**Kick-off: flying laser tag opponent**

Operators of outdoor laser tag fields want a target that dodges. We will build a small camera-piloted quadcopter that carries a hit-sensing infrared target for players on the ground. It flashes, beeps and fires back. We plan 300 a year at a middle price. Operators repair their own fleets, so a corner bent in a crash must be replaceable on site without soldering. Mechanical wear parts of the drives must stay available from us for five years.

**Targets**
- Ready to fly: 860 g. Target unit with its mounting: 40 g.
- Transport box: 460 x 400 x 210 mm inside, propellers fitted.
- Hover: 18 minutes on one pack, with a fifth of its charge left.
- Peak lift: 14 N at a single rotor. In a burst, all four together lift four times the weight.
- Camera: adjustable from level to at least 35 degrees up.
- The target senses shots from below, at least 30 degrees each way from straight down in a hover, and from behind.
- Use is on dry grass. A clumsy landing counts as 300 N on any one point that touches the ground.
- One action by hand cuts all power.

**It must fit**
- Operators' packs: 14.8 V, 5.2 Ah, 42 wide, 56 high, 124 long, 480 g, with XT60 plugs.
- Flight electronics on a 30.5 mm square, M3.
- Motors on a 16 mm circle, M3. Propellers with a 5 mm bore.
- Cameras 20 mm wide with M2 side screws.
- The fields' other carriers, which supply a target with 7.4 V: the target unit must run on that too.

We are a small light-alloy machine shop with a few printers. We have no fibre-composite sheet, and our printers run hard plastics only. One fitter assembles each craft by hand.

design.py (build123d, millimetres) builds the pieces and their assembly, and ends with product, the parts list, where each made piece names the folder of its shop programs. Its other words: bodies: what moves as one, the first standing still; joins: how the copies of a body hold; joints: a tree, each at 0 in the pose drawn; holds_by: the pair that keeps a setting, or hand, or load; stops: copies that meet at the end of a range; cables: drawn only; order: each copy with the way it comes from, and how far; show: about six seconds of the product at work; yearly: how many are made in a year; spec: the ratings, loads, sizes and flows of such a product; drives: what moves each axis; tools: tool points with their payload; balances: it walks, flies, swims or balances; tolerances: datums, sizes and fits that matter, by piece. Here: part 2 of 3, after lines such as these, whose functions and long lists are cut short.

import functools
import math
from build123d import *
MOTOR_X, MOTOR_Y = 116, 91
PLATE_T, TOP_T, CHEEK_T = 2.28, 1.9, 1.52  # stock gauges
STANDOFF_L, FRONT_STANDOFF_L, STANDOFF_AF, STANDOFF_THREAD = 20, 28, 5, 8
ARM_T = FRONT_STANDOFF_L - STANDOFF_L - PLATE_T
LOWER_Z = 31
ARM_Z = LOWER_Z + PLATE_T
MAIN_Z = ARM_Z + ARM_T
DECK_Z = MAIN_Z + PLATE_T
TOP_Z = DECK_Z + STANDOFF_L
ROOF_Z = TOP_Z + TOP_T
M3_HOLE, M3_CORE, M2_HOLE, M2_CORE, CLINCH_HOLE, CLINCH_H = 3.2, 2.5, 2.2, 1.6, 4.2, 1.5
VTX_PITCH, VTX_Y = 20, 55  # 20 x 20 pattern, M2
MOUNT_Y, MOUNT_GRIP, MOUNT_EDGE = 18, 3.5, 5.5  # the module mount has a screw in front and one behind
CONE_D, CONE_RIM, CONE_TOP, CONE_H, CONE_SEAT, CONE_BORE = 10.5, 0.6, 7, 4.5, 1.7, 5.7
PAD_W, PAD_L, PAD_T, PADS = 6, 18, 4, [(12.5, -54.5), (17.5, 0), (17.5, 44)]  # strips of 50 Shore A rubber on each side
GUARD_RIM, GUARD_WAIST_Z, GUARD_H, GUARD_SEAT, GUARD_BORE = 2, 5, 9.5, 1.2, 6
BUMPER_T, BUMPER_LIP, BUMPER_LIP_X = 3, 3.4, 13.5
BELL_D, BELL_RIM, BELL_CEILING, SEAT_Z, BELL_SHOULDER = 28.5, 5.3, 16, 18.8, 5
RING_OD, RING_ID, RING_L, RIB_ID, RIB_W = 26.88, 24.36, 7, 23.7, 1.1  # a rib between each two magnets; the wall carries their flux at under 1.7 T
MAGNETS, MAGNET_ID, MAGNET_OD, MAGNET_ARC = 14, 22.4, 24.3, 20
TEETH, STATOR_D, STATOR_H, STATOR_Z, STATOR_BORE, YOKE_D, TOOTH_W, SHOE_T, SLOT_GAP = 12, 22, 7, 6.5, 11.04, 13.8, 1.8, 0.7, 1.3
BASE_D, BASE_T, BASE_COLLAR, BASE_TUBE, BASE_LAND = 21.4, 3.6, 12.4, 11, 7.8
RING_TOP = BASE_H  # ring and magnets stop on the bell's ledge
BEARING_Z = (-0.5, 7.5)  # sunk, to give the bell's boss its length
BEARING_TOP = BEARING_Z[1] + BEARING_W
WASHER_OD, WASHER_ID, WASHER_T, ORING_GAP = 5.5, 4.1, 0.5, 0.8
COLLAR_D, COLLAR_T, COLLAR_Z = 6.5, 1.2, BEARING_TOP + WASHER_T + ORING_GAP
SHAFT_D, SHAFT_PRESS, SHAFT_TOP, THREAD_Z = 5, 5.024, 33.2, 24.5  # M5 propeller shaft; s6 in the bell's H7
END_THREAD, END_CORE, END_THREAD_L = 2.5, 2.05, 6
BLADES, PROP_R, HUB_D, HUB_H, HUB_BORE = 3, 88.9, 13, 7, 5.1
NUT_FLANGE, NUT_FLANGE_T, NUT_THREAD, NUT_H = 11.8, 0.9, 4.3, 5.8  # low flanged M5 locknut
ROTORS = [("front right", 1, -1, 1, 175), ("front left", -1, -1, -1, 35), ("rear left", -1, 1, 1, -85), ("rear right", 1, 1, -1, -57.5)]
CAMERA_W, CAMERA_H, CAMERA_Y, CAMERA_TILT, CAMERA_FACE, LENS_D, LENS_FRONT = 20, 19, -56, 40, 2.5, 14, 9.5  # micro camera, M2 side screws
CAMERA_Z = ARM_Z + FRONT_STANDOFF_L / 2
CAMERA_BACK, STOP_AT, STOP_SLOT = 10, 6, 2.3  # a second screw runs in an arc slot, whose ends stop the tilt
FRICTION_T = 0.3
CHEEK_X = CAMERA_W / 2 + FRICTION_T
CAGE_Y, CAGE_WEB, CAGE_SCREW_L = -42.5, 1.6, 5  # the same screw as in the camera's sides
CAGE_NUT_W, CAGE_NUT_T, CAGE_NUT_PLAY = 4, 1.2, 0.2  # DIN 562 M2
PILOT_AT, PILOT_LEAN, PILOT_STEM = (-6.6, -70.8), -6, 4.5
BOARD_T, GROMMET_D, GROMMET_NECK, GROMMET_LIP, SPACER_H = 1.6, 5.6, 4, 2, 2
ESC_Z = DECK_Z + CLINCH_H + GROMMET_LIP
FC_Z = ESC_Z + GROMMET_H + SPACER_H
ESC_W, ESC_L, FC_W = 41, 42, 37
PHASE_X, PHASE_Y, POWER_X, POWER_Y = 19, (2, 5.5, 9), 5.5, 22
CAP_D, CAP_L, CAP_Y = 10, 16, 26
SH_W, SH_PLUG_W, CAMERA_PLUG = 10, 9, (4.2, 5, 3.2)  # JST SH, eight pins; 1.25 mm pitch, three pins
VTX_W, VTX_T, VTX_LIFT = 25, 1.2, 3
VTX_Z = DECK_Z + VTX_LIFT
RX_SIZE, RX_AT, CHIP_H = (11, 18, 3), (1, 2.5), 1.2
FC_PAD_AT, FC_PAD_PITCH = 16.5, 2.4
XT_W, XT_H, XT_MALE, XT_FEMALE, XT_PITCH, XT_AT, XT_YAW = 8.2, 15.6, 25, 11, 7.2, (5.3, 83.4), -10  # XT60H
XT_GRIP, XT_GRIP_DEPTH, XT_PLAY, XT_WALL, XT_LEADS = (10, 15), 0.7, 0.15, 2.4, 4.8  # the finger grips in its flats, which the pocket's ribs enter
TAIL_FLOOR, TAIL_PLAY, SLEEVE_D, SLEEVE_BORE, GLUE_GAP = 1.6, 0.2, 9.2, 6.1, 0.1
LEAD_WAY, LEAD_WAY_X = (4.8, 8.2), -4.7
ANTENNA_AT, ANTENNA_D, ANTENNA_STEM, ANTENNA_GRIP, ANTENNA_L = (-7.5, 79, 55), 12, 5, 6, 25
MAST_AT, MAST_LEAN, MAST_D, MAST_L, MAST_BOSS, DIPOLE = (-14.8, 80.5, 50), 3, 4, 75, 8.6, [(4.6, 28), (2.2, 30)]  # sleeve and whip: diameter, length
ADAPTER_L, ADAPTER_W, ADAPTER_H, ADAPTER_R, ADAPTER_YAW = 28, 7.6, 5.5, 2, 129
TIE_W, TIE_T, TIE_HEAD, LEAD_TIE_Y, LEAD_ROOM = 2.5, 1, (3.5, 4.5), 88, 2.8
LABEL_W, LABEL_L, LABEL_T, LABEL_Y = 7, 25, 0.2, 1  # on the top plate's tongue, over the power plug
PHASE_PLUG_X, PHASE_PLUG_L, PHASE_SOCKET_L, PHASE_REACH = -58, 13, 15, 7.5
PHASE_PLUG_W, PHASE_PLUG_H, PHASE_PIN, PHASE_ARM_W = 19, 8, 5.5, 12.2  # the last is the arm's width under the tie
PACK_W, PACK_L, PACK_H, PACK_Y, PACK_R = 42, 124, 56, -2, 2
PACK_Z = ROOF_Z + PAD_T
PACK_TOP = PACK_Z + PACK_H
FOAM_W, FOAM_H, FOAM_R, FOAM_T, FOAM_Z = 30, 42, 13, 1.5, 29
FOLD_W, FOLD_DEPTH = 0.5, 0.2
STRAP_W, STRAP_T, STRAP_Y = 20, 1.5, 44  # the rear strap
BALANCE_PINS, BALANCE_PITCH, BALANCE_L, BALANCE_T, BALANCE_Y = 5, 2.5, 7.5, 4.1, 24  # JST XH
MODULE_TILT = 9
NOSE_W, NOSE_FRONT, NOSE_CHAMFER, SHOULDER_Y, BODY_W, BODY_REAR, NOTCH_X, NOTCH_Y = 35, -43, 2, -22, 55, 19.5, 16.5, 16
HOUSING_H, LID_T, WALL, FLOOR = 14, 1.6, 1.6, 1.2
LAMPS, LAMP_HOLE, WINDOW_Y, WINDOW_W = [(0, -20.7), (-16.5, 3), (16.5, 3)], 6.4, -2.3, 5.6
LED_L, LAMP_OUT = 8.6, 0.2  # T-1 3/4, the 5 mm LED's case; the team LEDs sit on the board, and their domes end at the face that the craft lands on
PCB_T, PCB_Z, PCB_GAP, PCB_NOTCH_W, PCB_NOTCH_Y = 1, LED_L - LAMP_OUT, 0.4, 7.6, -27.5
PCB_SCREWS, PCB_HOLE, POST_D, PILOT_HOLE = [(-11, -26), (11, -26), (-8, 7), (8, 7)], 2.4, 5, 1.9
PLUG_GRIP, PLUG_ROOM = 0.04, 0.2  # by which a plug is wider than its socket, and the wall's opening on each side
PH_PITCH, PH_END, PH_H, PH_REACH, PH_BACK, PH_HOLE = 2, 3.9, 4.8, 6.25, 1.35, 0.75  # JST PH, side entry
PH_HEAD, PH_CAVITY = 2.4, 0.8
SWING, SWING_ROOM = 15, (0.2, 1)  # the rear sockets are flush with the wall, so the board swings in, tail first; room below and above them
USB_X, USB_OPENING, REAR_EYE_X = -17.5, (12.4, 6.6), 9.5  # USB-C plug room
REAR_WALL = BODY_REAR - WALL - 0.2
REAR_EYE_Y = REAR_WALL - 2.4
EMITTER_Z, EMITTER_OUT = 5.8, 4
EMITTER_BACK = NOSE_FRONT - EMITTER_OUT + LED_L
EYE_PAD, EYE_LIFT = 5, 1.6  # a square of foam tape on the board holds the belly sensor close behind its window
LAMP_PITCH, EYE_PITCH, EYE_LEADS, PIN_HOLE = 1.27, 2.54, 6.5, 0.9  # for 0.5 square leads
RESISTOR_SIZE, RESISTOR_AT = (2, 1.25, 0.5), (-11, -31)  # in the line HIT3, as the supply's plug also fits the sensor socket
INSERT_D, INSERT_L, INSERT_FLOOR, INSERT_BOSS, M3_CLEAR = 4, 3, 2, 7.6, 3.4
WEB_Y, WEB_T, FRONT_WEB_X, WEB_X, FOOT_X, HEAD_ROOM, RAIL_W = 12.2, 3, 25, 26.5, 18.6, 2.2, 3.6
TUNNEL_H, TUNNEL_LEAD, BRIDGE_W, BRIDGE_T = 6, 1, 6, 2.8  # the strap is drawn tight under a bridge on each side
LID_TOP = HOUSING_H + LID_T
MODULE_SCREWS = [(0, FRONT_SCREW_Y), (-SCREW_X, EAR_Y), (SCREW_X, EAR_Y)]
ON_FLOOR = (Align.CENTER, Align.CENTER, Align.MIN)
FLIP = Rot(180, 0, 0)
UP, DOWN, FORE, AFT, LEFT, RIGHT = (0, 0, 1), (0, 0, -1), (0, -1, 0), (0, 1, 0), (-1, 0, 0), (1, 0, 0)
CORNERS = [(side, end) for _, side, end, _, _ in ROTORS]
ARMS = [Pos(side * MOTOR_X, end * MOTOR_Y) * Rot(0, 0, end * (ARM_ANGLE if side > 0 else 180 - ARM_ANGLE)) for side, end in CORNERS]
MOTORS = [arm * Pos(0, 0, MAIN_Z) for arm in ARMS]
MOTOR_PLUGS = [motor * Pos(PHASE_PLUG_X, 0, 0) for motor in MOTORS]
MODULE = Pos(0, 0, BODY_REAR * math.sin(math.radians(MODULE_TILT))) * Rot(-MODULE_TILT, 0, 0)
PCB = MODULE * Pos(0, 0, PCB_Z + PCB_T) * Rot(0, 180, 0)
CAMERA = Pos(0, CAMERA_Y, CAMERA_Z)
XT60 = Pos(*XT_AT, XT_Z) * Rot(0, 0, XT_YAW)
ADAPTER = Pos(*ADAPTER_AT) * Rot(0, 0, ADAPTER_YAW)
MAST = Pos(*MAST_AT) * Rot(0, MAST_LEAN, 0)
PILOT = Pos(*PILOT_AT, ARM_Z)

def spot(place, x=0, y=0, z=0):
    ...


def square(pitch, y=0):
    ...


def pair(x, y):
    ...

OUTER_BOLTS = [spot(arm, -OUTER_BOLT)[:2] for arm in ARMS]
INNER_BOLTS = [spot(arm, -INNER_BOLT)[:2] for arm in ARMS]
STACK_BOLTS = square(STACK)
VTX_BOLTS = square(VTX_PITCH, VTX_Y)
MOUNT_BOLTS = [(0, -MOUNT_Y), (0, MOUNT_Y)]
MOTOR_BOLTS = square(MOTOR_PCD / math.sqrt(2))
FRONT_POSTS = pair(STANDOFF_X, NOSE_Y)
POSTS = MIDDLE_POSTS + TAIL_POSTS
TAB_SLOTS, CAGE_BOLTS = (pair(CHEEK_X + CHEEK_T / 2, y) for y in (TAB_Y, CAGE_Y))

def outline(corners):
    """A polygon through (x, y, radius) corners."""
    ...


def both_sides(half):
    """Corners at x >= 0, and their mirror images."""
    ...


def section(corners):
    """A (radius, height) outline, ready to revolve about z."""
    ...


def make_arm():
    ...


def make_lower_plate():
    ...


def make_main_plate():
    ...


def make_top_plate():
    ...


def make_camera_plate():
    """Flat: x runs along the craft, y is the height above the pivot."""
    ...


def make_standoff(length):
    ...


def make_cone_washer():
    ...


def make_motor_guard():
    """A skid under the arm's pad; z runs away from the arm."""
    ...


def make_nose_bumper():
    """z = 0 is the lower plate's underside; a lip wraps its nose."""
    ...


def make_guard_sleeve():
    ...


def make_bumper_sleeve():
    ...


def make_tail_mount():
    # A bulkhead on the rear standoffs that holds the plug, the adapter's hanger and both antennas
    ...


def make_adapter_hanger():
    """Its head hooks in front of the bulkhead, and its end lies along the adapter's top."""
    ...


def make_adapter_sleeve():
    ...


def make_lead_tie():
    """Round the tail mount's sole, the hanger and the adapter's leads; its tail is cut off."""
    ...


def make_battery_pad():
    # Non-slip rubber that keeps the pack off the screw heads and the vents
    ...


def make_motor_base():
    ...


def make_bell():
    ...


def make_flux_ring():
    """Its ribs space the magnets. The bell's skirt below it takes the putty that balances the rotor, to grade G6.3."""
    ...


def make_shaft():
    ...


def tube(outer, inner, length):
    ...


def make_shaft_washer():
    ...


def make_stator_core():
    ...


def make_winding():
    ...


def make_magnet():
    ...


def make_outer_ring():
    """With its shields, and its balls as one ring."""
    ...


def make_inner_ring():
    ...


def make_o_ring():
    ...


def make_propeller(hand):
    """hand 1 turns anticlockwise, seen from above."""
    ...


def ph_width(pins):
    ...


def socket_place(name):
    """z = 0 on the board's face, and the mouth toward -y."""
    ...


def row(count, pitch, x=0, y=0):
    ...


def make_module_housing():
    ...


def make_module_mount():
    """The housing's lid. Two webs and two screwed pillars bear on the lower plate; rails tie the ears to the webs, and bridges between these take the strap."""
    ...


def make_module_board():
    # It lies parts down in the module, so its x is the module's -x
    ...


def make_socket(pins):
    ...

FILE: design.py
def make_plug(pins):
    """In the coordinates of its socket."""
    with BuildPart() as plug:
        with Locations((0, 2.5 - PH_REACH, PH_H / 2)):
            Box(ph_width(pins) - 1.1 + PLUG_GRIP, 5, PH_H - 1.2)
        with Locations((0, 2 - PH_REACH, PH_H - 0.4)):
            Box(ph_width(pins) - 4.8, 4, 0.4)  # key
        with Locations((0, -PH_HEAD / 2 - PH_REACH, PH_H / 2)):
            Box(ph_width(pins) - 0.2, PH_HEAD, PH_H - 0.4)
        with Locations(*row(pins, PH_PITCH)):
            with Locations((0, -3, PH_H / 2)):
                Box(0.5, 4.4, 0.5, mode=Mode.SUBTRACT)
            with Locations((0, -PH_HEAD - PH_REACH, PH_H / 2)):
                Box(1.5, 2 * PH_CAVITY, 2.8, mode=Mode.SUBTRACT)  # a cavity for each contact
    return plug.part


def make_lamp():
    with BuildPart() as lamp:
        revolve(section([(0, 0), (2.9, 0), (2.9, 1), (2.5, 1), (2.5, LED_L, 2.45), (0, LED_L)]), Axis.Z)
        with Locations(*row(4, LAMP_PITCH)):
            Box(0.5, 0.5, 2.8, align=(Align.CENTER, Align.CENTER, Align.MAX))
    return lamp.part


def make_emitter():
    with BuildPart() as emitter:
        revolve(section([(0, 0), (2.5, 0), (2.5, LED_L, 2.45), (0, LED_L)]), Axis.Z)
        with Locations(*pair(1.27, 0)):
            Box(0.5, 0.5, 1, align=(Align.CENTER, Align.CENTER, Align.MAX))
    return emitter.part


def make_pilot_lamp():
    """Stands on its sleeved leads."""
    with BuildPart() as lamp:
        Cylinder(1.8, PILOT_STEM + 0.5, align=ON_FLOOR)
        revolve(Pos(0, 0, PILOT_STEM) * Rot(0, PILOT_LEAN, 0) * section([(0, 0), (2.9, 0), (2.9, 1), (2.5, 1), (2.5, 9, 2.45), (0, 9)]), Axis((0, 0, PILOT_STEM), (math.sin(math.radians(PILOT_LEAN)), 0, math.cos(math.radians(PILOT_LEAN)))))
    return lamp.part


def make_belly_sensor():
    """Lies on its back with its leads bent into the board."""
    with BuildPart() as sensor:
        with Locations((0, 0.6, 0)):
            Box(6, 7, 3.9, align=ON_FLOOR)
        revolve(section([(0, 3.9), (2.1, 3.9), (2.1, 6, 2), (0, 6)]), Axis.Z)
        with Locations(*row(3, EYE_PITCH, 0, EYE_LEADS)):
            with Locations((0, -1.1, 1.3)):
                Box(0.5, 3, 0.4)
            with Locations((0, 0, 1.4)):
                Cylinder(0.35, 4.2 + EYE_LIFT, align=(Align.CENTER, Align.CENTER, Align.MAX))
    return sensor.part


def make_sensor_pad():
    with BuildPart() as pad:
        Box(EYE_PAD, EYE_PAD, EYE_LIFT, align=ON_FLOOR)
    return pad.part


def make_series_resistor():
    with BuildPart() as resistor:
        Box(*RESISTOR_SIZE, align=ON_FLOOR)
    return resistor.part


def make_rear_sensor():
    with BuildPart() as sensor:
        Box(6.8, 2.2, 3, align=ON_FLOOR)
        with Locations(*[(x, 0.8, 1.5) for x in (-1.6, 1.6)]):
            Sphere(1.3, rotation=(90, 0, 0))
    return sensor.part


def make_usb_socket():
    """The mouth lies at y = 0 and faces +y."""
    with BuildPart() as usb:
        with BuildSketch(Plane.XZ):
            with Locations((0, 1.6)):
                RectangleRounded(8.9, 3.2, 1.2)
        extrude(amount=7.3)
        with BuildSketch(Plane.XZ):
            with Locations((0, 1.6)):
                RectangleRounded(8.3, 2.6, 1)
                Rectangle(6.6, 0.7, mode=Mode.SUBTRACT)
        extrude(amount=6.2, mode=Mode.SUBTRACT)
    return usb.part


# ---- Bought units of the carrier
def make_speed_controller():
    with BuildPart() as esc:
        with BuildSketch():
            RectangleRounded(ESC_W, ESC_L, 3)
            with Locations(*pair(POWER_X, POWER_Y)):
                Rectangle(6, 5)
            with Locations(*STACK_BOLTS):
                Circle(GROMMET_NECK / 2, mode=Mode.SUBTRACT)
        extrude(amount=BOARD_T)
        with BuildSketch(Plane.XY.offset(BOARD_T)):
            with Locations(*pair(10, 0)):
                with GridLocations(6, 5.6, 2, 4):
                    Rectangle(5.2, 5)  # transistors
            with Locations(*pair(7, -14), *pair(7, 14)):
                Rectangle(5.2, 5)
            with GridLocations(0, 2.4, 1, 12):
                Rectangle(3.2, 1.6)  # capacitors
        extrude(amount=1)
        with BuildSketch(Plane.XY.offset(BOARD_T)):
            with Locations(*[(side * PHASE_X, end * y) for side, end in CORNERS for y in PHASE_Y]):
                Rectangle(2.8, 2.6)  # solder pads
        extrude(amount=0.3)
        with BuildSketch():
            with GridLocations(13, 13, 2, 2):
                Rectangle(5, 5)  # processors and gate drivers
            with GridLocations(24, 9, 2, 2):
                Rectangle(4, 4)
        extrude(amount=-1)
        with Locations((0, 2.2 - ESC_L / 2, BOARD_T)):
            Box(SH_W, 4.4, 2.9, align=ON_FLOOR)  # JST SH socket
            with Locations((0, -0.7, 0.4)):
                Box(SH_PLUG_W, 3, 2.1, align=ON_FLOOR, mode=Mode.SUBTRACT)
    return esc.part


# The flight controller's solder pads, one for each wire
REAR_PADS = row(10, FC_PAD_PITCH, 0, FC_PAD_AT)
FC_PADS = {"transmitter": REAR_PADS[:4], "receiver": REAR_PADS[4:8], "fire": REAR_PADS[8:], "camera": [(x, -FC_PAD_AT) for x in (-7, 7, 9.5)], "adapter": [(-FC_PAD_AT, y) for y in (9.4, 6.4)]}


def make_flight_controller():
    with BuildPart() as fc:
        with BuildSketch():
            RectangleRounded(FC_W, FC_W, 3)
            with Locations(*STACK_BOLTS):
                Circle(GROMMET_NECK / 2, mode=Mode.SUBTRACT)
        extrude(amount=BOARD_T)
        with BuildSketch(Plane.XY.offset(BOARD_T)):
            with Locations((0, 2)):
                Rectangle(10, 10)  # processor
            with Locations((0, -8.5), (-10, -6)):
                Rectangle(3, 3)  # gyro, barometer
            with Locations((-11, 5)):
                Rectangle(5.2, 5.2)  # flash
        extrude(amount=CHIP_H)
        with BuildSketch(Plane.XY.offset(BOARD_T)):
            with Locations(*[pad for pads in FC_PADS.values() for pad in pads]):
                Rectangle(1.6, 2.4)  # solder pads
        extrude(amount=0.2)
        with BuildSketch():
            with Locations(*pair(7, 8)):
                Rectangle(4.5, 4.5)  # chokes of the 5 V and 9 V regulators
            with Locations((0, -5)):
                Rectangle(9.7, 4.4)  # on-screen display
        extrude(amount=-1.8)
        with Locations((0, 2.2 - FC_W / 2, BOARD_T)):
            Box(SH_W, 4.4, 2.9, align=ON_FLOOR)  # JST SH socket
            with Locations((0, -0.7, 0.4)):
                Box(SH_PLUG_W, 3, 2.1, align=ON_FLOOR, mode=Mode.SUBTRACT)
        with Locations(Pos(FC_W / 2, 0, BOARD_T - 0.1) * Rot(0, 0, -90)):
            add(make_usb_socket())
    return fc.part


def make_harness_plug():
    """y = 0 is the socket's mouth, z = 0 the board's face."""
    with BuildPart() as plug:
        with Locations((0, 1.5, 0.4)):
            Box(SH_PLUG_W + PLUG_GRIP, 3, 2.1, align=ON_FLOOR)
        with Locations((0, -0.9, 0.1)):
            Box(SH_W, 1.8, 2.7, align=ON_FLOOR)
    return plug.part


def make_capacitor():
    """Lies along y behind the speed controller; z = 0 is that board's top."""
    with BuildPart() as cap:
        can = [(0, 0), (CAP_D / 2, 0, 0.6), (CAP_D / 2, 1.5), (CAP_D / 2 - 0.4, 2), (CAP_D / 2, 2.5), (CAP_D / 2, CAP_L, 0.6), (0, CAP_L)]
        revolve(Pos(0, 0, 0.3) * outline(can), Axis((0, 0, 0.3), (0, 1, 0)))
        with Locations(*pair(3, -2)):
            Box(0.6, 5, 0.6, align=ON_FLOOR)
    return cap.part


def make_video_transmitter():
    with BuildPart() as vtx:
        with BuildSketch():
            RectangleRounded(VTX_W, VTX_W, 2.5)
            with Locations(*square(VTX_PITCH)):
                Circle(M2_HOLE / 2, mode=Mode.SUBTRACT)
        extrude(amount=VTX_T)
        with Locations((0, -1, VTX_T)):
            Box(14, 16, 2.4, align=ON_FLOOR)  # shield
        with Locations((-3, 10, VTX_T)):
            Cylinder(1.3, 2, align=ON_FLOOR)  # U.FL socket
    return vtx.part


def make_receiver():
    with BuildPart() as receiver:
        Box(*RX_SIZE, align=ON_FLOOR)
        fillet(receiver.edges().filter_by(Axis.Y), 1)
    return receiver.part


def make_video_antenna():
    with BuildPart() as antenna:
        end = ANTENNA_GRIP + ANTENNA_L
        revolve(outline([(0, 0), (ANTENNA_STEM / 2, 0), (ANTENNA_STEM / 2, ANTENNA_GRIP), (4, ANTENNA_GRIP), (4, ANTENNA_GRIP + 5), (ANTENNA_D / 2, ANTENNA_GRIP + 8, 2), (ANTENNA_D / 2, end, 5.5), (0, end)]), Axis.Y)
    return antenna.part


def make_receiver_antenna():
    (sleeve_d, sleeve_l), (whip_d, whip_l) = DIPOLE
    feed, tip = MAST_L + sleeve_l, MAST_L + sleeve_l + whip_l
    with BuildPart() as antenna:
        revolve(section([(0, 0), (MAST_D / 2, 0), (MAST_D / 2, MAST_L - 1), (sleeve_d / 2, MAST_L), (sleeve_d / 2, feed), (whip_d / 2, feed + 2), (whip_d / 2, tip, 1), (0, tip)]), Axis.Z)
    return antenna.part


def xt_profile(width, height):
    """XT60: the chamfered narrow side, its key, is minus and lies below; the square one is plus."""
    return Plane.XZ * outline(both_sides([(width / 2 - 2.6, -height / 2, 0), (width / 2, 2.6 - height / 2, 0), (width / 2, height / 2, 0.8)]))


def make_craft_plug():
    with BuildPart() as plug:
        extrude(xt_profile(XT_W, XT_H), -XT_MALE)
        extrude(Pos(0, XT_MALE, 0) * xt_profile(XT_W - 1.8, XT_H - 1.8), 7.5, mode=Mode.SUBTRACT)
        with Locations(*pair(XT_W / 2, sum(XT_GRIP) / 2)):
            Box(2 * XT_GRIP_DEPTH, XT_GRIP[1] - XT_GRIP[0], XT_H, mode=Mode.SUBTRACT)
    return plug.part


def make_pack_plug():
    """In the coordinates of the craft's plug."""
    with BuildPart() as plug:
        extrude(Pos(0, XT_MALE, 0) * xt_profile(XT_W - 1.8 + PLUG_GRIP, XT_H - 1.8), 7.5)
        loft([Pos(0, XT_MALE, 0) * xt_profile(XT_W, XT_H), Pos(0, XT_MALE + XT_FEMALE, 0) * xt_profile(XT_W - 1.6, XT_H - 0.6)])
    return plug.part


def make_plug_label():
    """In the power plug's directions."""
    with BuildPart() as label:
        with BuildSketch():
            with Locations((0, LABEL_Y)):
                RectangleRounded(LABEL_W, LABEL_L, 2)
        extrude(amount=LABEL_T)
    return label.part


def make_motor_socket():
    """The speed controller's half. x = 0 is its mouth, which faces the motor, and z = 0 the arm's top."""
    with BuildPart() as socket:
        Box(PHASE_SOCKET_L, PHASE_PLUG_W, PHASE_PLUG_H, align=(Align.MAX, Align.CENTER, Align.MIN))
        with Locations((0, 0, 1)):
            Box(PHASE_REACH, PHASE_PLUG_W - 2, PHASE_PLUG_H - 2, align=(Align.MAX, Align.CENTER, Align.MIN), mode=Mode.SUBTRACT)
    return socket.part


def make_motor_plug():
    """The motor's half, in the coordinates of its socket."""
    with BuildPart() as plug:
        Box(PHASE_PLUG_L, PHASE_PLUG_W, PHASE_PLUG_H, align=(Align.MIN, Align.CENTER, Align.MIN))
        with Locations((0, 0, 1)):
            Box(PHASE_REACH, PHASE_PLUG_W - 2 + PLUG_GRIP, PHASE_PLUG_H - 2, align=(Align.MAX, Align.CENTER, Align.MIN))
    return plug.part


def make_motor_tie():
    """Round the arm and the socket, in the socket's coordinates; its tail is cut off."""
    side = PHASE_PLUG_W / 2
    bundle = outline(both_sides([(PHASE_ARM_W / 2, -ARM_T), (side, 0), (side, PHASE_PLUG_H)]))
    with BuildPart() as tie:
        with BuildSketch(Plane.YZ.offset(-PHASE_SOCKET_L / 2)):
            offset(bundle, TIE_T)
            with Locations((-side, PHASE_PLUG_H / 2)):
                RectangleRounded(*TIE_HEAD, 0.5, align=(Align.MAX, Align.CENTER))
            add(bundle, mode=Mode.SUBTRACT)
        extrude(amount=TIE_W / 2, both=True)
    return tie.part


def make_supply_adapter():
    """A small regulator board, in heat-shrink sleeve."""
    with BuildPart() as adapter:
        for x, width, height in ((0, 6.5, 4.6), (2, ADAPTER_W, ADAPTER_H), (ADAPTER_L - 10, ADAPTER_W, ADAPTER_H), (ADAPTER_L - 8.5, 7, 5), (ADAPTER_L, 7, 5)):
            with BuildSketch(Plane.YZ.offset(x)):
                RectangleRounded(width, height, ADAPTER_R)
        loft(ruled=True)
    return adapter.part


def make_camera():
    """The pivot is the x axis."""
    with BuildPart() as camera:
        with BuildSketch(Plane.XZ.offset(CAMERA_FACE)):
            RectangleRounded(CAMERA_W, CAMERA_H, 2)
        extrude(amount=-CAMERA_FACE - CAMERA_BACK)
        barrel = [(0, -CAMERA_FACE), (6, -CAMERA_FACE), (6, -CAMERA_FACE - 2), (LENS_D / 2, -CAMERA_FACE - 2), (LENS_D / 2, 0.8 - LENS_FRONT), (LENS_D / 2 - 0.8, -LENS_FRONT), (5.3, -LENS_FRONT), (5.3, 1 - LENS_FRONT), (0, 1 - LENS_FRONT)]
        revolve(outline(barrel), Axis.Y)
        with Locations(Rot(0, 90, 0), Rot(0, -90, 0)):
            with Locations(*[(0, y, CAMERA_W / 2 - 4.5) for y in (0, STOP_AT)]):
                Cylinder(1, 4.5, align=ON_FLOOR, mode=Mode.SUBTRACT)  # M2
        with Locations((0, CAMERA_BACK - 1, 0)):
            Box(*CAMERA_PLUG, mode=Mode.SUBTRACT)  # socket
    return camera.part


def make_camera_plug():
    with BuildPart() as plug:
        with Locations((0, CAMERA_BACK - 1, 0)):
            Box(CAMERA_PLUG[0] + PLUG_GRIP, *CAMERA_PLUG[1:])
    return plug.part


def make_lens():
    with BuildPart() as lens:
        with BuildSketch():
            with BuildLine():
                Polyline((0, -0.6 - LENS_FRONT), (0, 1 - LENS_FRONT), (5.3, 1 - LENS_FRONT), (5.3, 0.5 - LENS_FRONT))
                TangentArc((0, -0.6 - LENS_FRONT), (5.3, 0.5 - LENS_FRONT), tangent=(1, 0))
            make_face()
        revolve(axis=Axis.Y)
        for radius in (1.1, 2.6):  # the rims of its pupil and its front element
            revolve(outline([(radius, -1 - LENS_FRONT), (radius + 0.25, -1 - LENS_FRONT), (radius + 0.25, -LENS_FRONT), (radius, -LENS_FRONT)]), Axis.Y, mode=Mode.SUBTRACT)
    return lens.part


def make_pack():
    with BuildPart() as pack:
        Box(PACK_W, PACK_L, PACK_H, align=ON_FLOOR)
        fillet(pack.edges(), PACK_R)
        for way in (-1, 1):  # the sleeve's mouths
            with BuildSketch(Plane.XZ.offset(way * PACK_L / 2)):
                with Locations((0, FOAM_Z)):
                    RectangleRounded(FOAM_W, FOAM_H, FOAM_R)
            extrude(amount=-way * (FOAM_T + 0.3), mode=Mode.SUBTRACT)
            with BuildSketch(Plane.XZ.offset(way * PACK_L / 2)):  # its folds at the corners
                for side, end in CORNERS:
                    with Locations((side * (PACK_W / 2 - 7), PACK_H / 2 + end * (PACK_H / 2 - 7))):
                        Rectangle(14, FOLD_W, rotation=45 * side * end)
            extrude(amount=-way * FOLD_DEPTH, mode=Mode.SUBTRACT)
    return pack.part


def make_pack_foam():
    with BuildPart() as foam:
        with BuildSketch(Plane.XZ):
            RectangleRounded(FOAM_W, FOAM_H, FOAM_R)
        extrude(amount=FOAM_T)
    return foam.part


def make_balance_plug():
    """Lies on the pack, its contacts open toward the nose."""
    with BuildPart() as plug:
        Box(BALANCE_PITCH * BALANCE_PINS + 0.7, BALANCE_L, BALANCE_T, align=ON_FLOOR)
        with Locations(*[(x, y, BALANCE_T / 2) for x, y in row(BALANCE_PINS, BALANCE_PITCH, 0, -BALANCE_L / 2)]):
            Box(0.9, BALANCE_L, 0.9, mode=Mode.SUBTRACT)
    return plug.part


def make_battery_strap():
    """Round the pack and the top plate, its ends lapped on top."""
    side = PACK_W / 2
    with BuildPart() as strap:
        with BuildSketch(Plane.XZ):
            add(outline(both_sides([(side + STRAP_T, TOP_Z - STRAP_T, 2), (side + STRAP_T, PACK_TOP + 2 * STRAP_T, 5)])))
            add(outline(both_sides([(side, TOP_Z, 0), (side, PACK_TOP, PACK_R)])), mode=Mode.SUBTRACT)
        extrude(amount=STRAP_W / 2, both=True)
    return strap.part


def make_module_strap():
    """The pack's front strap: round the pack, the frame and the bridges of the module's mount, its ends lapped over the pack."""
    def loop(y, out):
        ceiling = MODULE.position.Z + (LID_TOP + TUNNEL_H) / math.cos(math.radians(MODULE_TILT)) - y * math.tan(math.radians(MODULE_TILT))
        half = [(WEB_X + 0.2 + out, ceiling - out, TUNNEL_LEAD + out), (PACK_W / 2 + 2 * out, PACK_TOP + 2 * out, PACK_R + 2 * out)]
        return Plane.XZ.offset(-y) * outline(both_sides(half))
    with BuildPart() as strap:
        loft([loop(-STRAP_W / 2, STRAP_T), loop(STRAP_W / 2, STRAP_T)])
        loft([loop(-STRAP_W / 2, 0), loop(STRAP_W / 2, 0)], mode=Mode.SUBTRACT)
    return strap.part


# ---- Standard parts
HEADS = {"ISO4762": {2: (3.8, 2, 1.5), 3: (5.5, 3, 2.5)}, "ISO7380": {3: (5.7, 1.65, 2)},
         "ISO7045": {2: (4, 1.6, 0), 2.5: (5, 2.1, 0), 3: (5.6, 2.4, 0)}, "TAPPING": {2.2: (4.2, 1.8, 0)}}  # diameter, height, key


@functools.cache
def make_screw(standard, d, length):
    across, high, key = HEADS[standard][d]
    point = (0.4 * d, 0.8 * d) if standard == "TAPPING" else (0.12 * d, 0.12 * d)
    with BuildPart() as screw:
        with BuildSketch(Plane.XZ):
            with BuildLine():
                rim, crown = {"ISO7380": (0.25, 1.25), "ISO7045": (0.45 * high, 0.29 * across), "TAPPING": (0.55 * high, 1.4)}.get(standard, (high - 0.25, across / 2 - 0.25))
                Polyline((crown, high), (0, high), (0, -length), (d / 2 - point[0], -length), (d / 2, point[1] - length), (d / 2, 0), (across / 2, 0), (across / 2, rim))
                SagittaArc((across / 2, rim), (crown, high), -0.12 * (high - rim))
            make_face()
        revolve(axis=Axis.Z)
        with BuildSketch(Plane.XY.offset(high)):
            if key:
                RegularPolygon(key / 2, 6, major_radius=False)
            else:
                Rectangle(0.5 * across, 0.13 * across)
                Rectangle(0.13 * across, 0.5 * across)
        extrude(amount=-0.55 * high, mode=Mode.SUBTRACT)
    return screw.part


def make_nut(d, flats, high, collar=None):
    """With collar (diameter, top): a nylon-insert nut."""
    with BuildPart() as nut:
        with BuildSketch():
            RegularPolygon(flats / 2, 6, major_radius=False)
        extrude(amount=high)
        edge = 0.06 * flats
        revolve(section([(0, 0), (flats / 2, 0), (0.6 * flats, 1.2 * edge), (0.6 * flats, high - 1.2 * edge), (flats / 2, high), (0, high)]), Axis.Z, mode=Mode.INTERSECT)
        if collar:
            revolve(section([(0, high), (collar[0] / 2, high), (collar[0] / 2, collar[1], 0.6), (0, collar[1])]), Axis.Z)
        Cylinder(d / 2, 4 * high, mode=Mode.SUBTRACT)
    return nut.part


def make_cage_nut():
    with BuildPart() as nut:
        Box(CAGE_NUT_W, CAGE_NUT_W, CAGE_NUT_T, align=ON_FLOOR)
        Cylinder(1, CAGE_NUT_T, align=ON_FLOOR, mode=Mode.SUBTRACT)  # M2
    return nut.part


def make_propeller_nut():
    with BuildPart() as nut:
        add(make_nut(SHAFT_D, 8, NUT_THREAD, (7.5, NUT_H)))
        revolve(section([(SHAFT_D / 2, 0), (NUT_FLANGE / 2, 0), (NUT_FLANGE / 2, NUT_FLANGE_T), (3.9, NUT_FLANGE_T + 0.7), (SHAFT_D / 2, NUT_FLANGE_T + 0.7)]), Axis.Z)
    return nut.part


def make_press_nut():
    with BuildPart() as nut:
        revolve(section([(1.5, -0.9), (CLINCH_HOLE / 2, -0.9), (CLINCH_HOLE / 2, 0), (3.15, 0), (3.15, CLINCH_H), (1.5, CLINCH_H)]), Axis.Z)
    return nut.part


def make_grommet():
    """z = 0 is the board's underside."""
    out, neck = GROMMET_D / 2, GROMMET_NECK / 2
    with BuildPart() as grommet:
        revolve(section([(1.5, -GROMMET_LIP), (out, -GROMMET_LIP, 0.4), (out, 0), (neck, 0), (neck, BOARD_T), (out, BOARD_T), (out, BOARD_T + GROMMET_LIP, 0.4), (1.5, BOARD_T + GROMMET_LIP)]), Axis.Z)
    return grommet.part


def make_insert():
    with BuildPart() as insert:
        revolve(section([(1.5, 0), (INSERT_D / 2, 0), (INSERT_D / 2, -INSERT_L), (1.5, -INSERT_L)]), Axis.Z)
    return insert.part


if __name__ == "__main__":
    def at(places, z, turn=Rot(0, 0, 0), within=Pos(0, 0, 0)):
        return [within * Pos(x, y, z) * turn for x, y in places]

    def copies(piece, places):
        return [place * piece for place in places]

    def in_motors(piece, *heights):
        return [motor * Pos(0, 0, z) * piece for motor in MOTORS for z in heights]

    def propellers(piece, hand):
        return [Pos(side * MOTOR_X, end * MOTOR_Y, MAIN_Z + SEAT_Z) * Rot(0, 0, heading) * piece for _, side, end, sense, heading in ROTORS if sense == hand]

    PARTS_DOWN = Rot(0, 180, 0)
    SIDES = [CAMERA * Rot(0, -90, 0), CAMERA * Rot(0, 90, 0), CAMERA * Pos(0, STOP_AT) * Rot(0, 90, 0)]  # two pivots and the stop
    assembly = Compound(children=[
        Pos(0, 0, MAIN_Z) * make_main_plate(),  # Main plate-1
        Pos(0, 0, LOWER_Z) * make_lower_plate(),  # Lower plate-1
        Pos(0, 0, TOP_Z) * make_top_plate(),  # Top plate-1
        *copies(make_arm(), [arm * Pos(0, 0, ARM_Z) for arm in ARMS]),  # Arm
        *copies(make_camera_plate(), [Location(Plane.YZ.offset(x)) * Pos(0, CAMERA_Z) for x in (-CHEEK_X - CHEEK_T, CHEEK_X)]),  # Camera plate
        *copies(make_standoff(STANDOFF_L), at(POSTS, DECK_Z)),  # Standoff
        *copies(make_standoff(FRONT_STANDOFF_L), at(FRONT_POSTS, ARM_Z)),  # Front standoff
        *copies(make_press_nut(), at(OUTER_BOLTS + INNER_BOLTS + STACK_BOLTS, DECK_Z) + at(MOUNT_BOLTS, ARM_Z)),  # Press nut
        *copies(make_cone_washer(), at(OUTER_BOLTS, LOWER_Z, FLIP)),  # Cone washer
        *copies(make_screw("ISO4762", 3, 14), at(OUTER_BOLTS, LOWER_Z - CONE_SEAT, FLIP)),  # Outer arm screw
        *copies(make_screw("ISO7380", 3, 12), at(INNER_BOLTS, LOWER_Z, FLIP)),  # Inner arm screw
        *copies(make_screw("ISO7380", 3, 30), at(STACK_BOLTS, LOWER_Z, FLIP)),  # Stack screw
        *copies(make_screw("ISO7380", 3, 8), at(POSTS, MAIN_Z, FLIP) + at(POSTS + FRONT_POSTS, ROOF_Z)),  # Plate screw
        Pos(0, 0, LOWER_Z) * make_nose_bumper(),  # Nose bumper-1
        *copies(make_bumper_sleeve(), at(FRONT_POSTS, LOWER_Z - BUMPER_T)),  # Bumper sleeve
        *copies(make_screw("ISO7380", 3, 12), at(FRONT_POSTS, LOWER_Z - BUMPER_T, FLIP)),  # Bumper screw
        *copies(make_motor_guard(), [arm * Pos(0, 0, ARM_Z) * FLIP for arm in ARMS]),  # Motor guard
        *copies(make_guard_sleeve(), [place for arm in ARMS for place in at(MOTOR_BOLTS, ARM_Z, FLIP, arm)]),  # Guard sleeve
        *copies(make_screw("ISO7045", 3, 10), [place for arm in ARMS for place in at(MOTOR_BOLTS, ARM_Z - GUARD_SEAT, FLIP, arm)]),  # Motor screw
        *in_motors(make_motor_base(), 0),  # Motor base
        *in_motors(make_stator_core(), STATOR_Z),  # Stator core
        *in_motors(make_winding(), STATOR_Z),  # Stator winding
        *in_motors(make_outer_ring(), *BEARING_Z),  # Bearing outer ring
        *in_motors(make_inner_ring(), *BEARING_Z),  # Bearing inner ring
        *in_motors(make_bell(), 0),  # Bell
        *in_motors(make_flux_ring(), RING_TOP - RING_L),  # Flux ring
        *copies(make_magnet(), [motor * Pos(0, 0, STATOR_Z) * Rot(0, 0, 360 * k / MAGNETS) for motor in MOTORS for k in range(MAGNETS)]),  # Magnet
        *in_motors(make_shaft(), 0),  # Shaft
        *in_motors(make_shaft_washer(), BEARING_TOP),  # Shaft washer

        *in_motors(make_o_ring(), COLLAR_Z - ORING_GAP / 2),  # Shaft O-ring
        *copies(make_screw("ISO7045", END_THREAD, 5), [motor * Pos(0, 0, BEARING_Z[0]) * FLIP for motor in MOTORS]),  # Shaft screw
        *propellers(make_propeller(1), 1),  # Propeller CCW
        *propellers(make_propeller(-1), -1),  # Propeller CW
        *in_motors(make_propeller_nut(), SEAT_Z + HUB_H),  # Propeller nut
        *copies(make_motor_socket(), MOTOR_PLUGS),  # Motor socket
        *copies(make_motor_plug(), MOTOR_PLUGS),  # Motor plug
        *copies(make_motor_tie(), MOTOR_PLUGS),  # Motor tie
        Pos(0, 0, ESC_Z) * make_speed_controller(),  # Speed controller-1
        Pos(0, 0, FC_Z) * make_flight_controller(),  # Flight controller-1
        *copies(make_grommet(), at(STACK_BOLTS, ESC_Z) + at(STACK_BOLTS, FC_Z)),  # Grommet
        *copies(tube(5.5, M3_HOLE, SPACER_H), at(STACK_BOLTS, ESC_Z + BOARD_T + GROMMET_LIP)),  # Stack spacer
        *copies(make_nut(3, 5.5, 2.4, (5.2, 4)), at(STACK_BOLTS, FC_Z + BOARD_T + GROMMET_LIP)),  # Stack nut
        *copies(make_harness_plug(), [Pos(0, -ESC_L / 2, ESC_Z + BOARD_T), Pos(0, -FC_W / 2, FC_Z + BOARD_T)]),  # Harness plug
        Pos(0, CAP_Y, ESC_Z + BOARD_T) * make_capacitor(),  # Capacitor-1
        Pos(0, VTX_Y, VTX_Z) * make_video_transmitter(),  # Video transmitter-1
        *copies(tube(4, M2_HOLE, VTX_LIFT), at(VTX_BOLTS, DECK_Z)),  # Transmitter spacer
        *copies(make_screw("ISO7045", 2, 10), at(VTX_BOLTS, MAIN_Z, FLIP)),  # Transmitter screw
        *copies(make_nut(2, 4, 1.6, (3.8, 2.2)), at(VTX_BOLTS, VTX_Z + VTX_T, Rot(0, 0, 30))),  # Transmitter nut
        Pos(*RX_AT, FC_Z + BOARD_T + CHIP_H) * make_receiver(),  # Receiver-1
        Pos(0, 0, DECK_Z) * make_tail_mount(),  # Tail mount-1
        Pos(*ANTENNA_AT) * make_video_antenna(),  # Video antenna-1
        MAST * make_receiver_antenna(),  # Receiver antenna-1
        XT60 * make_craft_plug(),  # Craft plug-1
        XT60 * make_pack_plug(),  # Pack plug-1
        Pos(*XT_AT, ROOF_Z) * Rot(0, 0, XT_YAW) * make_plug_label(),  # Plug label-1
        ADAPTER * make_supply_adapter(),  # Supply adapter-1
        Pos(0, 0, DECK_Z + TAIL_FLOOR) * make_adapter_hanger(),  # Adapter hanger-1
        ADAPTER * make_adapter_sleeve(),  # Adapter sleeve-1
        Pos(LEAD_WAY_X, LEAD_TIE_Y, DECK_Z) * make_lead_tie(),  # Lead tie-1
        CAMERA * make_camera(),  # Camera-1
        CAMERA * make_lens(),  # Camera lens-1
        CAMERA * make_camera_plug(),  # Camera plug-1
        *copies(tube(5, M2_HOLE, FRICTION_T), [side * Pos(0, 0, CAMERA_W / 2) for side in SIDES]),  # Camera washer
        *copies(make_screw("ISO4762", 2, 5), [side * Pos(0, 0, CHEEK_X + CHEEK_T) for side in SIDES]),  # Camera screw
        *copies(make_cage_nut(), at(CAGE_BOLTS, TOP_Z - CAGE_WEB, FLIP)),  # Cage nut
        *copies(make_screw("ISO4762", 2, CAGE_SCREW_L), at(CAGE_BOLTS, ROOF_Z)),  # Cage screw
        *copies(make_battery_pad(), at([place for pad in PADS for place in pair(*pad)], ROOF_Z)),  # Battery pad
        Pos(0, PACK_Y, PACK_Z) * make_pack(),  # Battery-1
        *copies(make_pack_foam(), [Pos(0, PACK_Y, PACK_Z + FOAM_Z) * Rot(0, 0, turn) * Pos(0, FOAM_T + 0.3 - PACK_L / 2) for turn in (0, 180)]),  # Battery foam
        Pos(0, BALANCE_Y, PACK_TOP) * make_balance_plug(),  # Balance plug-1
        Pos(0, STRAP_Y) * make_battery_strap(),  # Battery strap-1
        make_module_strap(),  # Module strap-1
        MODULE * make_module_mount(),  # Module mount-1
        *copies(make_insert(), at(MODULE_SCREWS, HOUSING_H + INSERT_FLOOR + INSERT_L, within=MODULE)),  # Insert
        *copies(make_screw("ISO7380", 3, 8), at(MOUNT_BOLTS, LOWER_Z - MOUNT_GRIP, FLIP)),  # Mount screw
        MODULE * make_module_housing(),  # Module housing-1
        *copies(make_screw("ISO4762", 3, 20), at(MODULE_SCREWS, 0, FLIP, MODULE)),  # Module screw
        PCB * make_module_board(),  # Module board-1
        *copies(make_screw("TAPPING", 2.2, 6.5), at(PCB_SCREWS, PCB_Z + PCB_T, within=MODULE)),  # Board screw
        socket_place("sensor") * make_socket(3),  # Sensor socket-1
        socket_place("pilot") * make_socket(4),  # Pilot socket-1
        socket_place("supply") * make_socket(3),  # Supply socket-1
        socket_place("fire") * make_socket(2),  # Rear socket-1
        socket_place("pilot") * make_plug(4),  # Pilot plug-1
        socket_place("supply") * make_plug(3),  # Supply plug-1
        socket_place("fire") * make_plug(2),  # Rear plug-1
        MODULE * Pos(USB_X, REAR_WALL, PCB_Z) * PARTS_DOWN * make_usb_socket(),  # USB socket-1
        *copies(make_lamp(), at(LAMPS, PCB_Z, PARTS_DOWN, MODULE)),  # Team LED
        MODULE * Pos(0, WINDOW_Y, PCB_Z) * PARTS_DOWN * make_sensor_pad(),  # Sensor pad-1
        MODULE * Pos(0, WINDOW_Y, PCB_Z - EYE_LIFT) * PARTS_DOWN * make_belly_sensor(),  # Belly sensor-1
        MODULE * Pos(REAR_EYE_X, REAR_EYE_Y, PCB_Z) * PARTS_DOWN * make_rear_sensor(),  # Rear sensor-1
        MODULE * Pos(*RESISTOR_AT, PCB_Z) * PARTS_DOWN * make_series_resistor(),  # Series resistor-1
        MODULE * Pos(0, EMITTER_BACK, EMITTER_Z) * Rot(90, 0, 0) * make_emitter(),  # Emitter-1
        PILOT * make_pilot_lamp(),  # Pilot LED-1
    ])


# ---- Product
def made(name, material, finish):
    return name, {"folder": name.lower().replace(" ", "_"), "material": material, "finish": finish}


def bought(name, what, finish, material=None, grams=None, **more):
    return name, {"bought": what, "finish": finish, **({"material": material} if material else {}), **({"grams": grams} if grams else {}), **more}


def thread(male, d, pitch, start, end):
    return {"male": male, "d": d, "pitch": pitch, "from": list(start), "to": list(end)}


def threaded(entry, *threads):
    return entry[0], {**entry[1], "threads": list(threads)}


def standoff_threads(length):
    return [thread(False, 3, 0.5, (0, 0, 0), (0, 0, STANDOFF_THREAD)), thread(False, 3, 0.5, (0, 0, length), (0, 0, length - STANDOFF_THREAD))]


GRAPHITE, ANODISED, BLACK_STEEL, RED, WHITE, BLACK = "#2c2c30 anodised aluminium", "#18181a anodised aluminium", "blackened steel", "#e8182c plastic", "white plastic", "black plastic"
STATOR, PACK, FPV_CAMERA = "wound stator 2207, 12 slots, 1800 KV, 35 A", "LiPo battery 4S 14.8 V 5200 mAh 50C", "micro FPV camera 20 mm, 5 V 0.6 W"
PIECES = dict([
    threaded(made("Main plate", "aluminium 6061-T6", GRAPHITE), *[thread(False, 2, 0.4, (x, y, 0), (x, y, PLATE_T)) for x, y in VTX_BOLTS]),
    *[made(name, "aluminium 6061-T6", GRAPHITE) for name in ("Lower plate", "Top plate", "Camera plate")],
    made("Arm", "aluminium 7075-T6", GRAPHITE),
    made("Cone washer", "aluminium 6061-T6", ANODISED),
    *[made(name, "aluminium 6061-T6", "aluminium") for name in ("Guard sleeve", "Bumper sleeve")],
    *[made(name, "PETG", RED) for name in ("Nose bumper", "Motor guard")],
    made("Tail mount", "PETG", "#2a2a2d plastic"),
    *[made(name, "rubber", "black rubber") for name in ("Battery pad", "Adapter hanger")],
    threaded(made("Motor base", "aluminium 7075-T6", ANODISED), *[thread(False, 3, 0.5, (x, y, 0), (x, y, BASE_T)) for x, y in MOTOR_BOLTS]),
    made("Bell", "aluminium 7075-T6", ANODISED),
    made("Flux ring", "mild steel S235", "zinc steel"),
    threaded(made("Shaft", "stainless steel 420", "stainless steel"), thread(True, 5, 0.8, (0, 0, SHAFT_TOP), (0, 0, THREAD_Z)), thread(False, END_THREAD, 0.45, (0, 0, BEARING_Z[0]), (0, 0, BEARING_Z[0] + END_THREAD_L))),
    made("Shaft washer", "brass C360", "brass"),
    made("Module housing", "PETG", "#37373b plastic"),
    made("Module mount", "PETG", "#37373b plastic"),
    made("Module board", "FR4", "green"),
    bought("Propeller CCW", "three-blade propeller 7 x 4, 5 mm bore, anticlockwise", "#8e8c92 plastic", "PC"),
    bought("Propeller CW", "three-blade propeller 7 x 4, 5 mm bore, clockwise", "#8e8c92 plastic", "PC"),
    *[bought(name, f"aluminium hexagon standoff M3 x {length}", ANODISED, "aluminium", threads=standoff_threads(length)) for name, length in (("Standoff", STANDOFF_L), ("Front standoff", FRONT_STANDOFF_L))],
    bought("Press nut", "CLINCH M3", "stainless steel"),
    bought("Outer arm screw", "ISO4762 M3x14", BLACK_STEEL),
    bought("Inner arm screw", "ISO7380 M3x12", BLACK_STEEL),
    bought("Stack screw", "ISO7380 M3x30", BLACK_STEEL),
    bought("Plate screw", "ISO7380 M3x8", BLACK_STEEL),
    bought("Bumper screw", "ISO7380 M3x12", "stainless steel"),
    bought("Motor screw", "ISO7045 M3x10", BLACK_STEEL),
    bought("Shaft screw", "ISO7045 M2.5x5", BLACK_STEEL),
    bought("Mount screw", "ISO7380 M3x8", BLACK_STEEL),
    bought("Module screw", "ISO4762 M3x20", BLACK_STEEL),
    bought("Board screw", "TAPPING 2.2x6.5", "zinc steel"),
    bought("Transmitter screw", "ISO7045 M2x10", BLACK_STEEL),
    bought("Transmitter nut", "ISO10511 M2", "zinc steel"),
    bought("Transmitter spacer", "nylon spacer 4 x 2.2 x 3", BLACK, "PA6"),
    bought("Camera screw", "ISO4762 M2x5", BLACK_STEEL),
    bought("Cage screw", f"ISO4762 M2x{CAGE_SCREW_L}", BLACK_STEEL),
    bought("Cage nut", "square nut DIN 562 M2", BLACK_STEEL, "steel", threads=[thread(False, 2, 0.4, (0, 0, 0), (0, 0, CAGE_NUT_T))]),
    bought("Camera washer", "NYLON M2", BLACK),
    bought("Stack nut", "ISO10511 M3", "zinc steel"),
    bought("Stack spacer", "nylon spacer 5.5 x 3.2 x 2", BLACK, "PA6"),
    bought("Grommet", "M3 damping grommet for a 4 mm hole", "black rubber", "silicone"),
    bought("Propeller nut", "low flanged nylon-insert locknut M5, aluminium", ANODISED, "aluminium", threads=[thread(False, SHAFT_D, 0.8, (0, 0, 0), (0, 0, NUT_THREAD))]),
    bought("Insert", "INSERT M3x3", "brass"),
    bought("Bearing outer ring", "BEARING 684", "steel"),
    bought("Bearing inner ring", "BEARING 684", "steel"),
    bought("Shaft O-ring", "ORING 4x1", "black rubber"),
    bought("Stator core", STATOR, "dark grey paint", "steel", 8.5),
    bought("Stator winding", STATOR, "copper", "copper", 6.5),
    bought("Magnet", "neodymium arc magnet N52H 7 x 4.1 x 0.95", "nickel", "steel", 0.204),
    bought("Speed controller", "4-in-1 brushless speed controller 45 A, 3-6S, 30.5 mm", "#1c2c50 plastic", "FR4", 14),
    bought("Flight controller", "F405 flight controller with gyro, OSD, 5 V 2 A and 9 V 2 A regulators, 30.5 mm", "#1f4f9a plastic", "FR4", 8),
    bought("Harness plug", "JST SH plug, 8 pins", WHITE, "PA6", 0.2),
    bought("Capacitor", "low-ESR electrolytic capacitor 470 uF 35 V, 10 x 16", BLACK, "aluminium", 2.5),
    bought("Video transmitter", "5.8 GHz video transmitter 400 mW, 9 V 3 W, 20 mm", "#202024 plastic", "FR4", 5),
    bought("Receiver", "2.4 GHz radio receiver 5 V 0.5 W, sleeved", BLACK, "FR4", 1.2),
    bought("Video antenna", "5.8 GHz stubby antenna", "#7c7c86 plastic", "ABS", 3.5),
    bought("Receiver antenna", "2.4 GHz sleeve dipole antenna, 58 mm, on a 75 mm nylon tube", BLACK, "PA6", 2),
    bought("Craft plug", "XT60H male plug 60 A, 120 A peak", "#f5b400 plastic", "PA6", 4),
    bought("Pack plug", "XT60H female plug 60 A, 120 A peak", "#f5b400 plastic", "PA6", 4),
    bought("Supply adapter", "inline step-down regulator 7.4 V 1 A, short-circuit proof, sleeved", "#2e2e31 plastic", "FR4", 3),
    bought("Adapter sleeve", "PVC heat-shrink sleeve, 20 mm flat", "#2e2e31 plastic", "PVC"),
    bought("Lead tie", "nylon cable tie 2.5 x 100", BLACK, "PA6"),
    bought("Motor tie", "nylon cable tie 2.5 x 100", BLACK, "PA6"),
    bought("Motor plug", "three-pole motor plug, 3.5 mm contacts, 30 A, 60 A peak", "#f5b400 plastic", "PA6", 3.5),
    bought("Motor socket", "three-pole motor socket, 3.5 mm contacts, 30 A, 60 A peak", "#f5b400 plastic", "PA6", 3.5),
    bought("Plug label", f"self-adhesive label {LABEL_L} x {LABEL_W}, printed: Stop motors, then unplug", "#f5b400 plastic", "PVC"),
    bought("Camera", FPV_CAMERA, BLACK, "ABS", 7, threads=[thread(False, 2, 0.4, (way * CAMERA_W / 2, y, 0), (way * (CAMERA_W / 2 - 4.5), y, 0)) for way in (-1, 1) for y in (0, STOP_AT)]),
    bought("Camera lens", FPV_CAMERA, "#1c1630 paint", "glass", 0.5),
    bought("Camera plug", "1.25 mm pitch plug, 3 pins", WHITE, "PA6", 0.1),
    bought("Battery", PACK, "#cfd0d6 paint", "aluminium", 480),
    bought("Battery foam", PACK, "#e4e0d6 plastic", "foam", 0.3),
    bought("Balance plug", PACK, WHITE, "PA6", 0.4),
    bought("Battery strap", "hook-and-loop battery strap 20 x 300", "black fabric", "fabric", 4),
    bought("Module strap", "hook-and-loop battery strap 20 x 400", "black fabric", "fabric", 6),
    bought("Sensor socket", "JST S3B-PH-K socket", WHITE, "PA6", 0.2),
    bought("Pilot socket", "JST S4B-PH-K socket", WHITE, "PA6", 0.3),
    bought("Supply socket", "JST S3B-PH-K socket", WHITE, "PA6", 0.2),
    bought("Rear socket", "JST S2B-PH-K socket", WHITE, "PA6", 0.2),
    bought("Pilot plug", "JST PHR-4 plug", WHITE, "PA6", 0.2),
    bought("Supply plug", "JST PHR-3 plug", WHITE, "PA6", 0.15),
    bought("Rear plug", "JST PHR-2 plug", WHITE, "PA6", 0.1),
    bought("USB socket", "USB-C socket, 16 pins", "stainless steel", "steel", 0.5),
    bought("Team LED", "APA106 RGB LED 5 mm, 5 V 60 mA", "#f4f4f8 plastic", "acrylic", 0.25),
    bought("Sensor pad", f"double-sided acrylic foam tape {EYE_PAD} x {EYE_PAD} x {EYE_LIFT}", "grey rubber", "foam"),
    bought("Belly sensor", "TSOP34856 infrared receiver", BLACK, "ABS", 0.3),
    bought("Rear sensor", "TSOP75256 infrared receiver", BLACK, "ABS", 0.1),
    bought("Series resistor", "chip resistor 2.2 kilohm, 2 x 1.25", BLACK, "glass", 0.01),
    bought("Emitter", "infrared LED 5 mm without flange, 940 nm, 100 mA pulsed", "#14121e paint", "acrylic", 0.25),
    bought("Pilot LED", "APA106 RGB LED 5 mm on a lead, 5 V 60 mA", "#dfe3e8 plastic", "acrylic", 0.4),
])


def names(piece, *numbers):
    """names("Arm", 2) is one copy, names("Arm", 1, 4) the first to the fourth."""
    return [f"{piece}-{k}" for k in range(numbers[0], numbers[-1] + 1)]


def put(pieces, way=None, travel=30):
    pieces = [pieces] if isinstance(pieces, str) else pieces
    return {"put": pieces, "from": list(way), "travel": travel} if way else {"put": pieces}


def group(name, *steps):
    return {"group": name, "steps": list(steps)}


def cable(d, colour, points, first=None, last=None, start="frame"):
    """A lead through points; first and last are the ways in which it leaves and arrives."""
    points = [Vector(*p) for p in points]
    legs = [(b - a).normalized() for a, b in zip(points, points[1:])]
    ways = [Vector(*first) if first else legs[0], *[a + b for a, b in zip(legs, legs[1:])], Vector(*last) if last else legs[-1]]
    return {"d": d, "finish": colour, "through": [[start if k == 0 else "frame", [round(v, 2) for v in p], [round(v, 3) for v in w.normalized()]] for k, (p, w) in enumerate(zip(points, ways))]}


def heading(place, x, y, z):
    return tuple(Vector(*spot(place, x, y, z)) - place.position)


MODULE_UP, MODULE_DOWN, MODULE_FORE, MODULE_AFT = (heading(MODULE, *way) for way in (UP, DOWN, FORE, AFT))
PROPELLERS = ["Propeller CCW-1", "Propeller CW-1", "Propeller CCW-2", "Propeller CW-2"]
ON_BOARD = ["Sensor socket-1", "Pilot socket-1", "Supply socket-1", "Rear socket-1", "USB socket-1", *names("Team LED", 1, 3), "Belly sensor-1", "Rear sensor-1", "Series resistor-1"]
BODIES, JOINS, LOCKED, MOTOR_STEPS = {"frame": ["Main plate-1"]}, [], [], []
for k, (name, *_) in enumerate(ROTORS, 1):
    base, bell, ring, shaft, core = (f"{piece}-{k}" for piece in ("Motor base", "Bell", "Flux ring", "Shaft", "Stator core"))
    outer, inner, magnets = names("Bearing outer ring", 2 * k - 1, 2 * k), names("Bearing inner ring", 2 * k - 1, 2 * k), names("Magnet", MAGNETS * (k - 1) + 1, MAGNETS * k)
    guard, sleeves = f"Motor guard-{k}", names("Guard sleeve", 4 * k - 3, 4 * k)
    BODIES[f"{name} rotor"] = [bell, ring, shaft, *magnets, *inner, f"Shaft washer-{k}", f"Shaft O-ring-{k}", f"Shaft screw-{k}", PROPELLERS[k - 1], f"Propeller nut-{k}"]
    JOINS += [[core, base, "glue"], [ring, bell, "glue"], [shaft, bell, "press"], *[[m, ring, "glue"] for m in magnets], *[[b, base, "press"] for b in outer], *[[s, guard, "glue"] for s in sleeves]]
    LOCKED += [(f"Shaft screw-{k}", shaft), *[(screw, base) for screw in names("Motor screw", 4 * k - 3, 4 * k)], (f"Outer arm screw-{k}", f"Press nut-{k}"), (f"Inner arm screw-{k}", f"Press nut-{4 + k}")]
    JOINS += [[f"Motor plug-{k}", f"Motor socket-{k}", "press"], *[[held, f"Motor tie-{k}", "tie"] for held in (f"Arm-{k}", f"Motor socket-{k}")]]
    MOTOR_STEPS += [
        group(f"rotor {k}", put(bell), put(shaft, DOWN), put(ring, DOWN), put(magnets, DOWN), put(f"Shaft O-ring-{k}", DOWN), put(f"Shaft washer-{k}", DOWN)),
        group(f"motor {k}", put(base), put([outer[0], inner[0]], DOWN), put([outer[1], inner[1]], UP), put([core, f"Stator winding-{k}"], UP), put(f"@rotor {k}", UP), put(f"Shaft screw-{k}", DOWN)),
        group(f"guard {k}", put(guard), put(sleeves, DOWN)), put(f"@motor {k}", UP), put(f"@guard {k}", DOWN), put(names("Motor screw", 4 * k - 3, 4 * k), DOWN)]
BODIES["camera"] = ["Camera-1", "Camera lens-1", "Camera plug-1", *names("Camera screw", 1, 3), "Camera washer-3"]
LOCKED += [*zip(names("Plate screw", 1, 6), names("Standoff", 1, 6)), *zip(names("Bumper screw", 1, 2), names("Front standoff", 1, 2)), *zip(names("Mount screw", 1, 2), names("Press nut", 13, 14)),
           *zip(names("Cage screw", 1, 2), names("Cage nut", 1, 2))]
JOINS += [
    *[[screw, female, "glue"] for screw, female in LOCKED],  # medium thread locker, which a key undoes
    *[[nut, "Main plate-1", "press"] for nut in names("Press nut", 1, 12)], *[[nut, "Lower plate-1", "press"] for nut in names("Press nut", 13, 14)],  # clinched
    *[[sleeve, "Nose bumper-1", "glue"] for sleeve in names("Bumper sleeve", 1, 2)],
    *[[insert, "Module mount-1", "press"] for insert in names("Insert", 1, 3)],  # knurled, and melted in
    *[[part, "Module board-1", "solder"] for part in ON_BOARD], ["Capacitor-1", "Speed controller-1", "solder"],
    *[["Sensor pad-1", held, "glue"] for held in ("Module board-1", "Belly sensor-1")],
    ["Emitter-1", "Module housing-1", "glue"], ["Video antenna-1", "Tail mount-1", "glue"], ["Receiver antenna-1", "Tail mount-1", "glue"],
    *[[held, "Lead tie-1", "tie"] for held in ("Adapter hanger-1", "Tail mount-1")],
    *[[held, "Adapter sleeve-1", "glue"] for held in ("Adapter hanger-1", "Supply adapter-1")],  # shrunk tight over contact adhesive
    ["Receiver-1", "Flight controller-1", "glue"], *[[pad, "Top plate-1", "glue"] for pad in names("Battery pad", 1, 6)],  # double-sided tape
    ["Plug label-1", "Top plate-1", "glue"],  # self-adhesive
    *[[foam, "Battery-1", "glue"] for foam in names("Battery foam", 1, 2)],  # the pack's sleeve is shrunk over its end pads
    # Plugs hold by their contacts' friction, and pull out by hand
    ["Pilot plug-1", "Pilot socket-1", "press"], ["Supply plug-1", "Supply socket-1", "press"], ["Rear plug-1", "Rear socket-1", "press"], ["Camera plug-1", "Camera-1", "press"],
    ["Harness plug-1", "Speed controller-1", "press"], ["Harness plug-2", "Flight controller-1", "press"], ["Pack plug-1", "Craft plug-1", "press"],
    # The straps close by hook and loop, and open for each change of pack
    *[[strap, held, "tie"] for strap, other in (("Battery strap-1", "Top plate-1"), ("Module strap-1", "Module mount-1")) for held in ("Battery-1", other)]]

ORDER = [
    put("Main plate-1"), put(names("Press nut", 1, 12), UP), put(names("Standoff", 1, 6), UP), put(names("Plate screw", 1, 6), DOWN),
    *[put(arm, DOWN) for arm in names("Arm", 1, 4)], group("lower plate", put("Lower plate-1"), put(names("Press nut", 13, 14), UP)), put("@lower plate", DOWN),
    put(names("Inner arm screw", 1, 4), DOWN), put(names("Cone washer", 1, 4), DOWN), put(names("Outer arm screw", 1, 4), DOWN), put(names("Stack screw", 1, 4), DOWN, 40),
    *MOTOR_STEPS,
    group("speed controller", put("Speed controller-1"), put(names("Grommet", 1, 4), UP), put("Capacitor-1", UP), put("Harness plug-1", FORE)), put("@speed controller", UP),
    *[step for k, arm in enumerate(ARMS, 1) for step in (put(f"Motor socket-{k}", UP), put(f"Motor plug-{k}", heading(arm, *RIGHT), 12), {"put": [f"Motor tie-{k}"], "in_place": "tied"})],
    put(names("Stack spacer", 1, 4), UP),
    group("flight controller", put("Flight controller-1"), put(names("Grommet", 5, 8), UP), put("Harness plug-2", FORE), put("Receiver-1", UP)), put("@flight controller", UP), put(names("Stack nut", 1, 4), UP),
    put(names("Transmitter screw", 1, 4), DOWN), put(names("Transmitter spacer", 1, 4), UP), put("Video transmitter-1", UP), put(names("Transmitter nut", 1, 4), UP),
    put("Tail mount-1", UP), put("Craft plug-1", UP), put("Video antenna-1", AFT), put("Receiver antenna-1", heading(MAST, *UP)),
    {"put": ["Adapter hanger-1"], "in_place": "threaded"}, {"put": ["Lead tie-1"], "in_place": "tied"}, put("Supply adapter-1", DOWN), put("Adapter sleeve-1", heading(ADAPTER, *RIGHT)),
    group("camera", put(["Camera-1", "Camera lens-1"]), put("Camera plug-1", AFT), put("Camera washer-1", LEFT), put("Camera plate-1", LEFT), put("Camera screw-1", LEFT),
          put(names("Camera washer", 2, 3), RIGHT), put("Camera plate-2", RIGHT), put(names("Camera screw", 2, 3), RIGHT), put("Cage nut-1", LEFT), put("Cage nut-2", RIGHT)),
    put("@camera", UP, 40), put(names("Front standoff", 1, 2), UP, 40),
    group("bumper", put("Nose bumper-1"), put(names("Bumper sleeve", 1, 2), DOWN)), put("@bumper", DOWN), put(names("Bumper screw", 1, 2), DOWN), put("Pilot LED-1", UP),
    put("Top plate-1", UP), put(names("Plate screw", 7, 14), UP), put(names("Cage screw", 1, 2), UP),
    group("mount", put("Module mount-1"), put(names("Insert", 1, 3), MODULE_UP)), put("@mount", DOWN), put(names("Mount screw", 1, 2), DOWN, 40),
    group("board", put("Module board-1"), put("Sensor pad-1", MODULE_DOWN), put(ON_BOARD, MODULE_DOWN)),
    group("module", put("Module housing-1"), put("Emitter-1", MODULE_FORE),
          {"put": ["@board"], "turn": {"at": spot(MODULE, 0, BODY_REAR - WALL, PCB_Z), "axis": LEFT, "angle": SWING}, "path": [heading(MODULE * Rot(-SWING, 0, 0), 0, -2.2, 0), heading(MODULE, 0, 0, 30)]},
          put(names("Board screw", 1, 4), MODULE_UP)),
    put("@module", MODULE_DOWN), put(names("Module screw", 1, 3), MODULE_DOWN),
    put("Pilot plug-1", MODULE_FORE, 12), put(["Supply plug-1", "Rear plug-1"], MODULE_AFT, 12),
    put(PROPELLERS, UP), put(names("Propeller nut", 1, 4), UP),
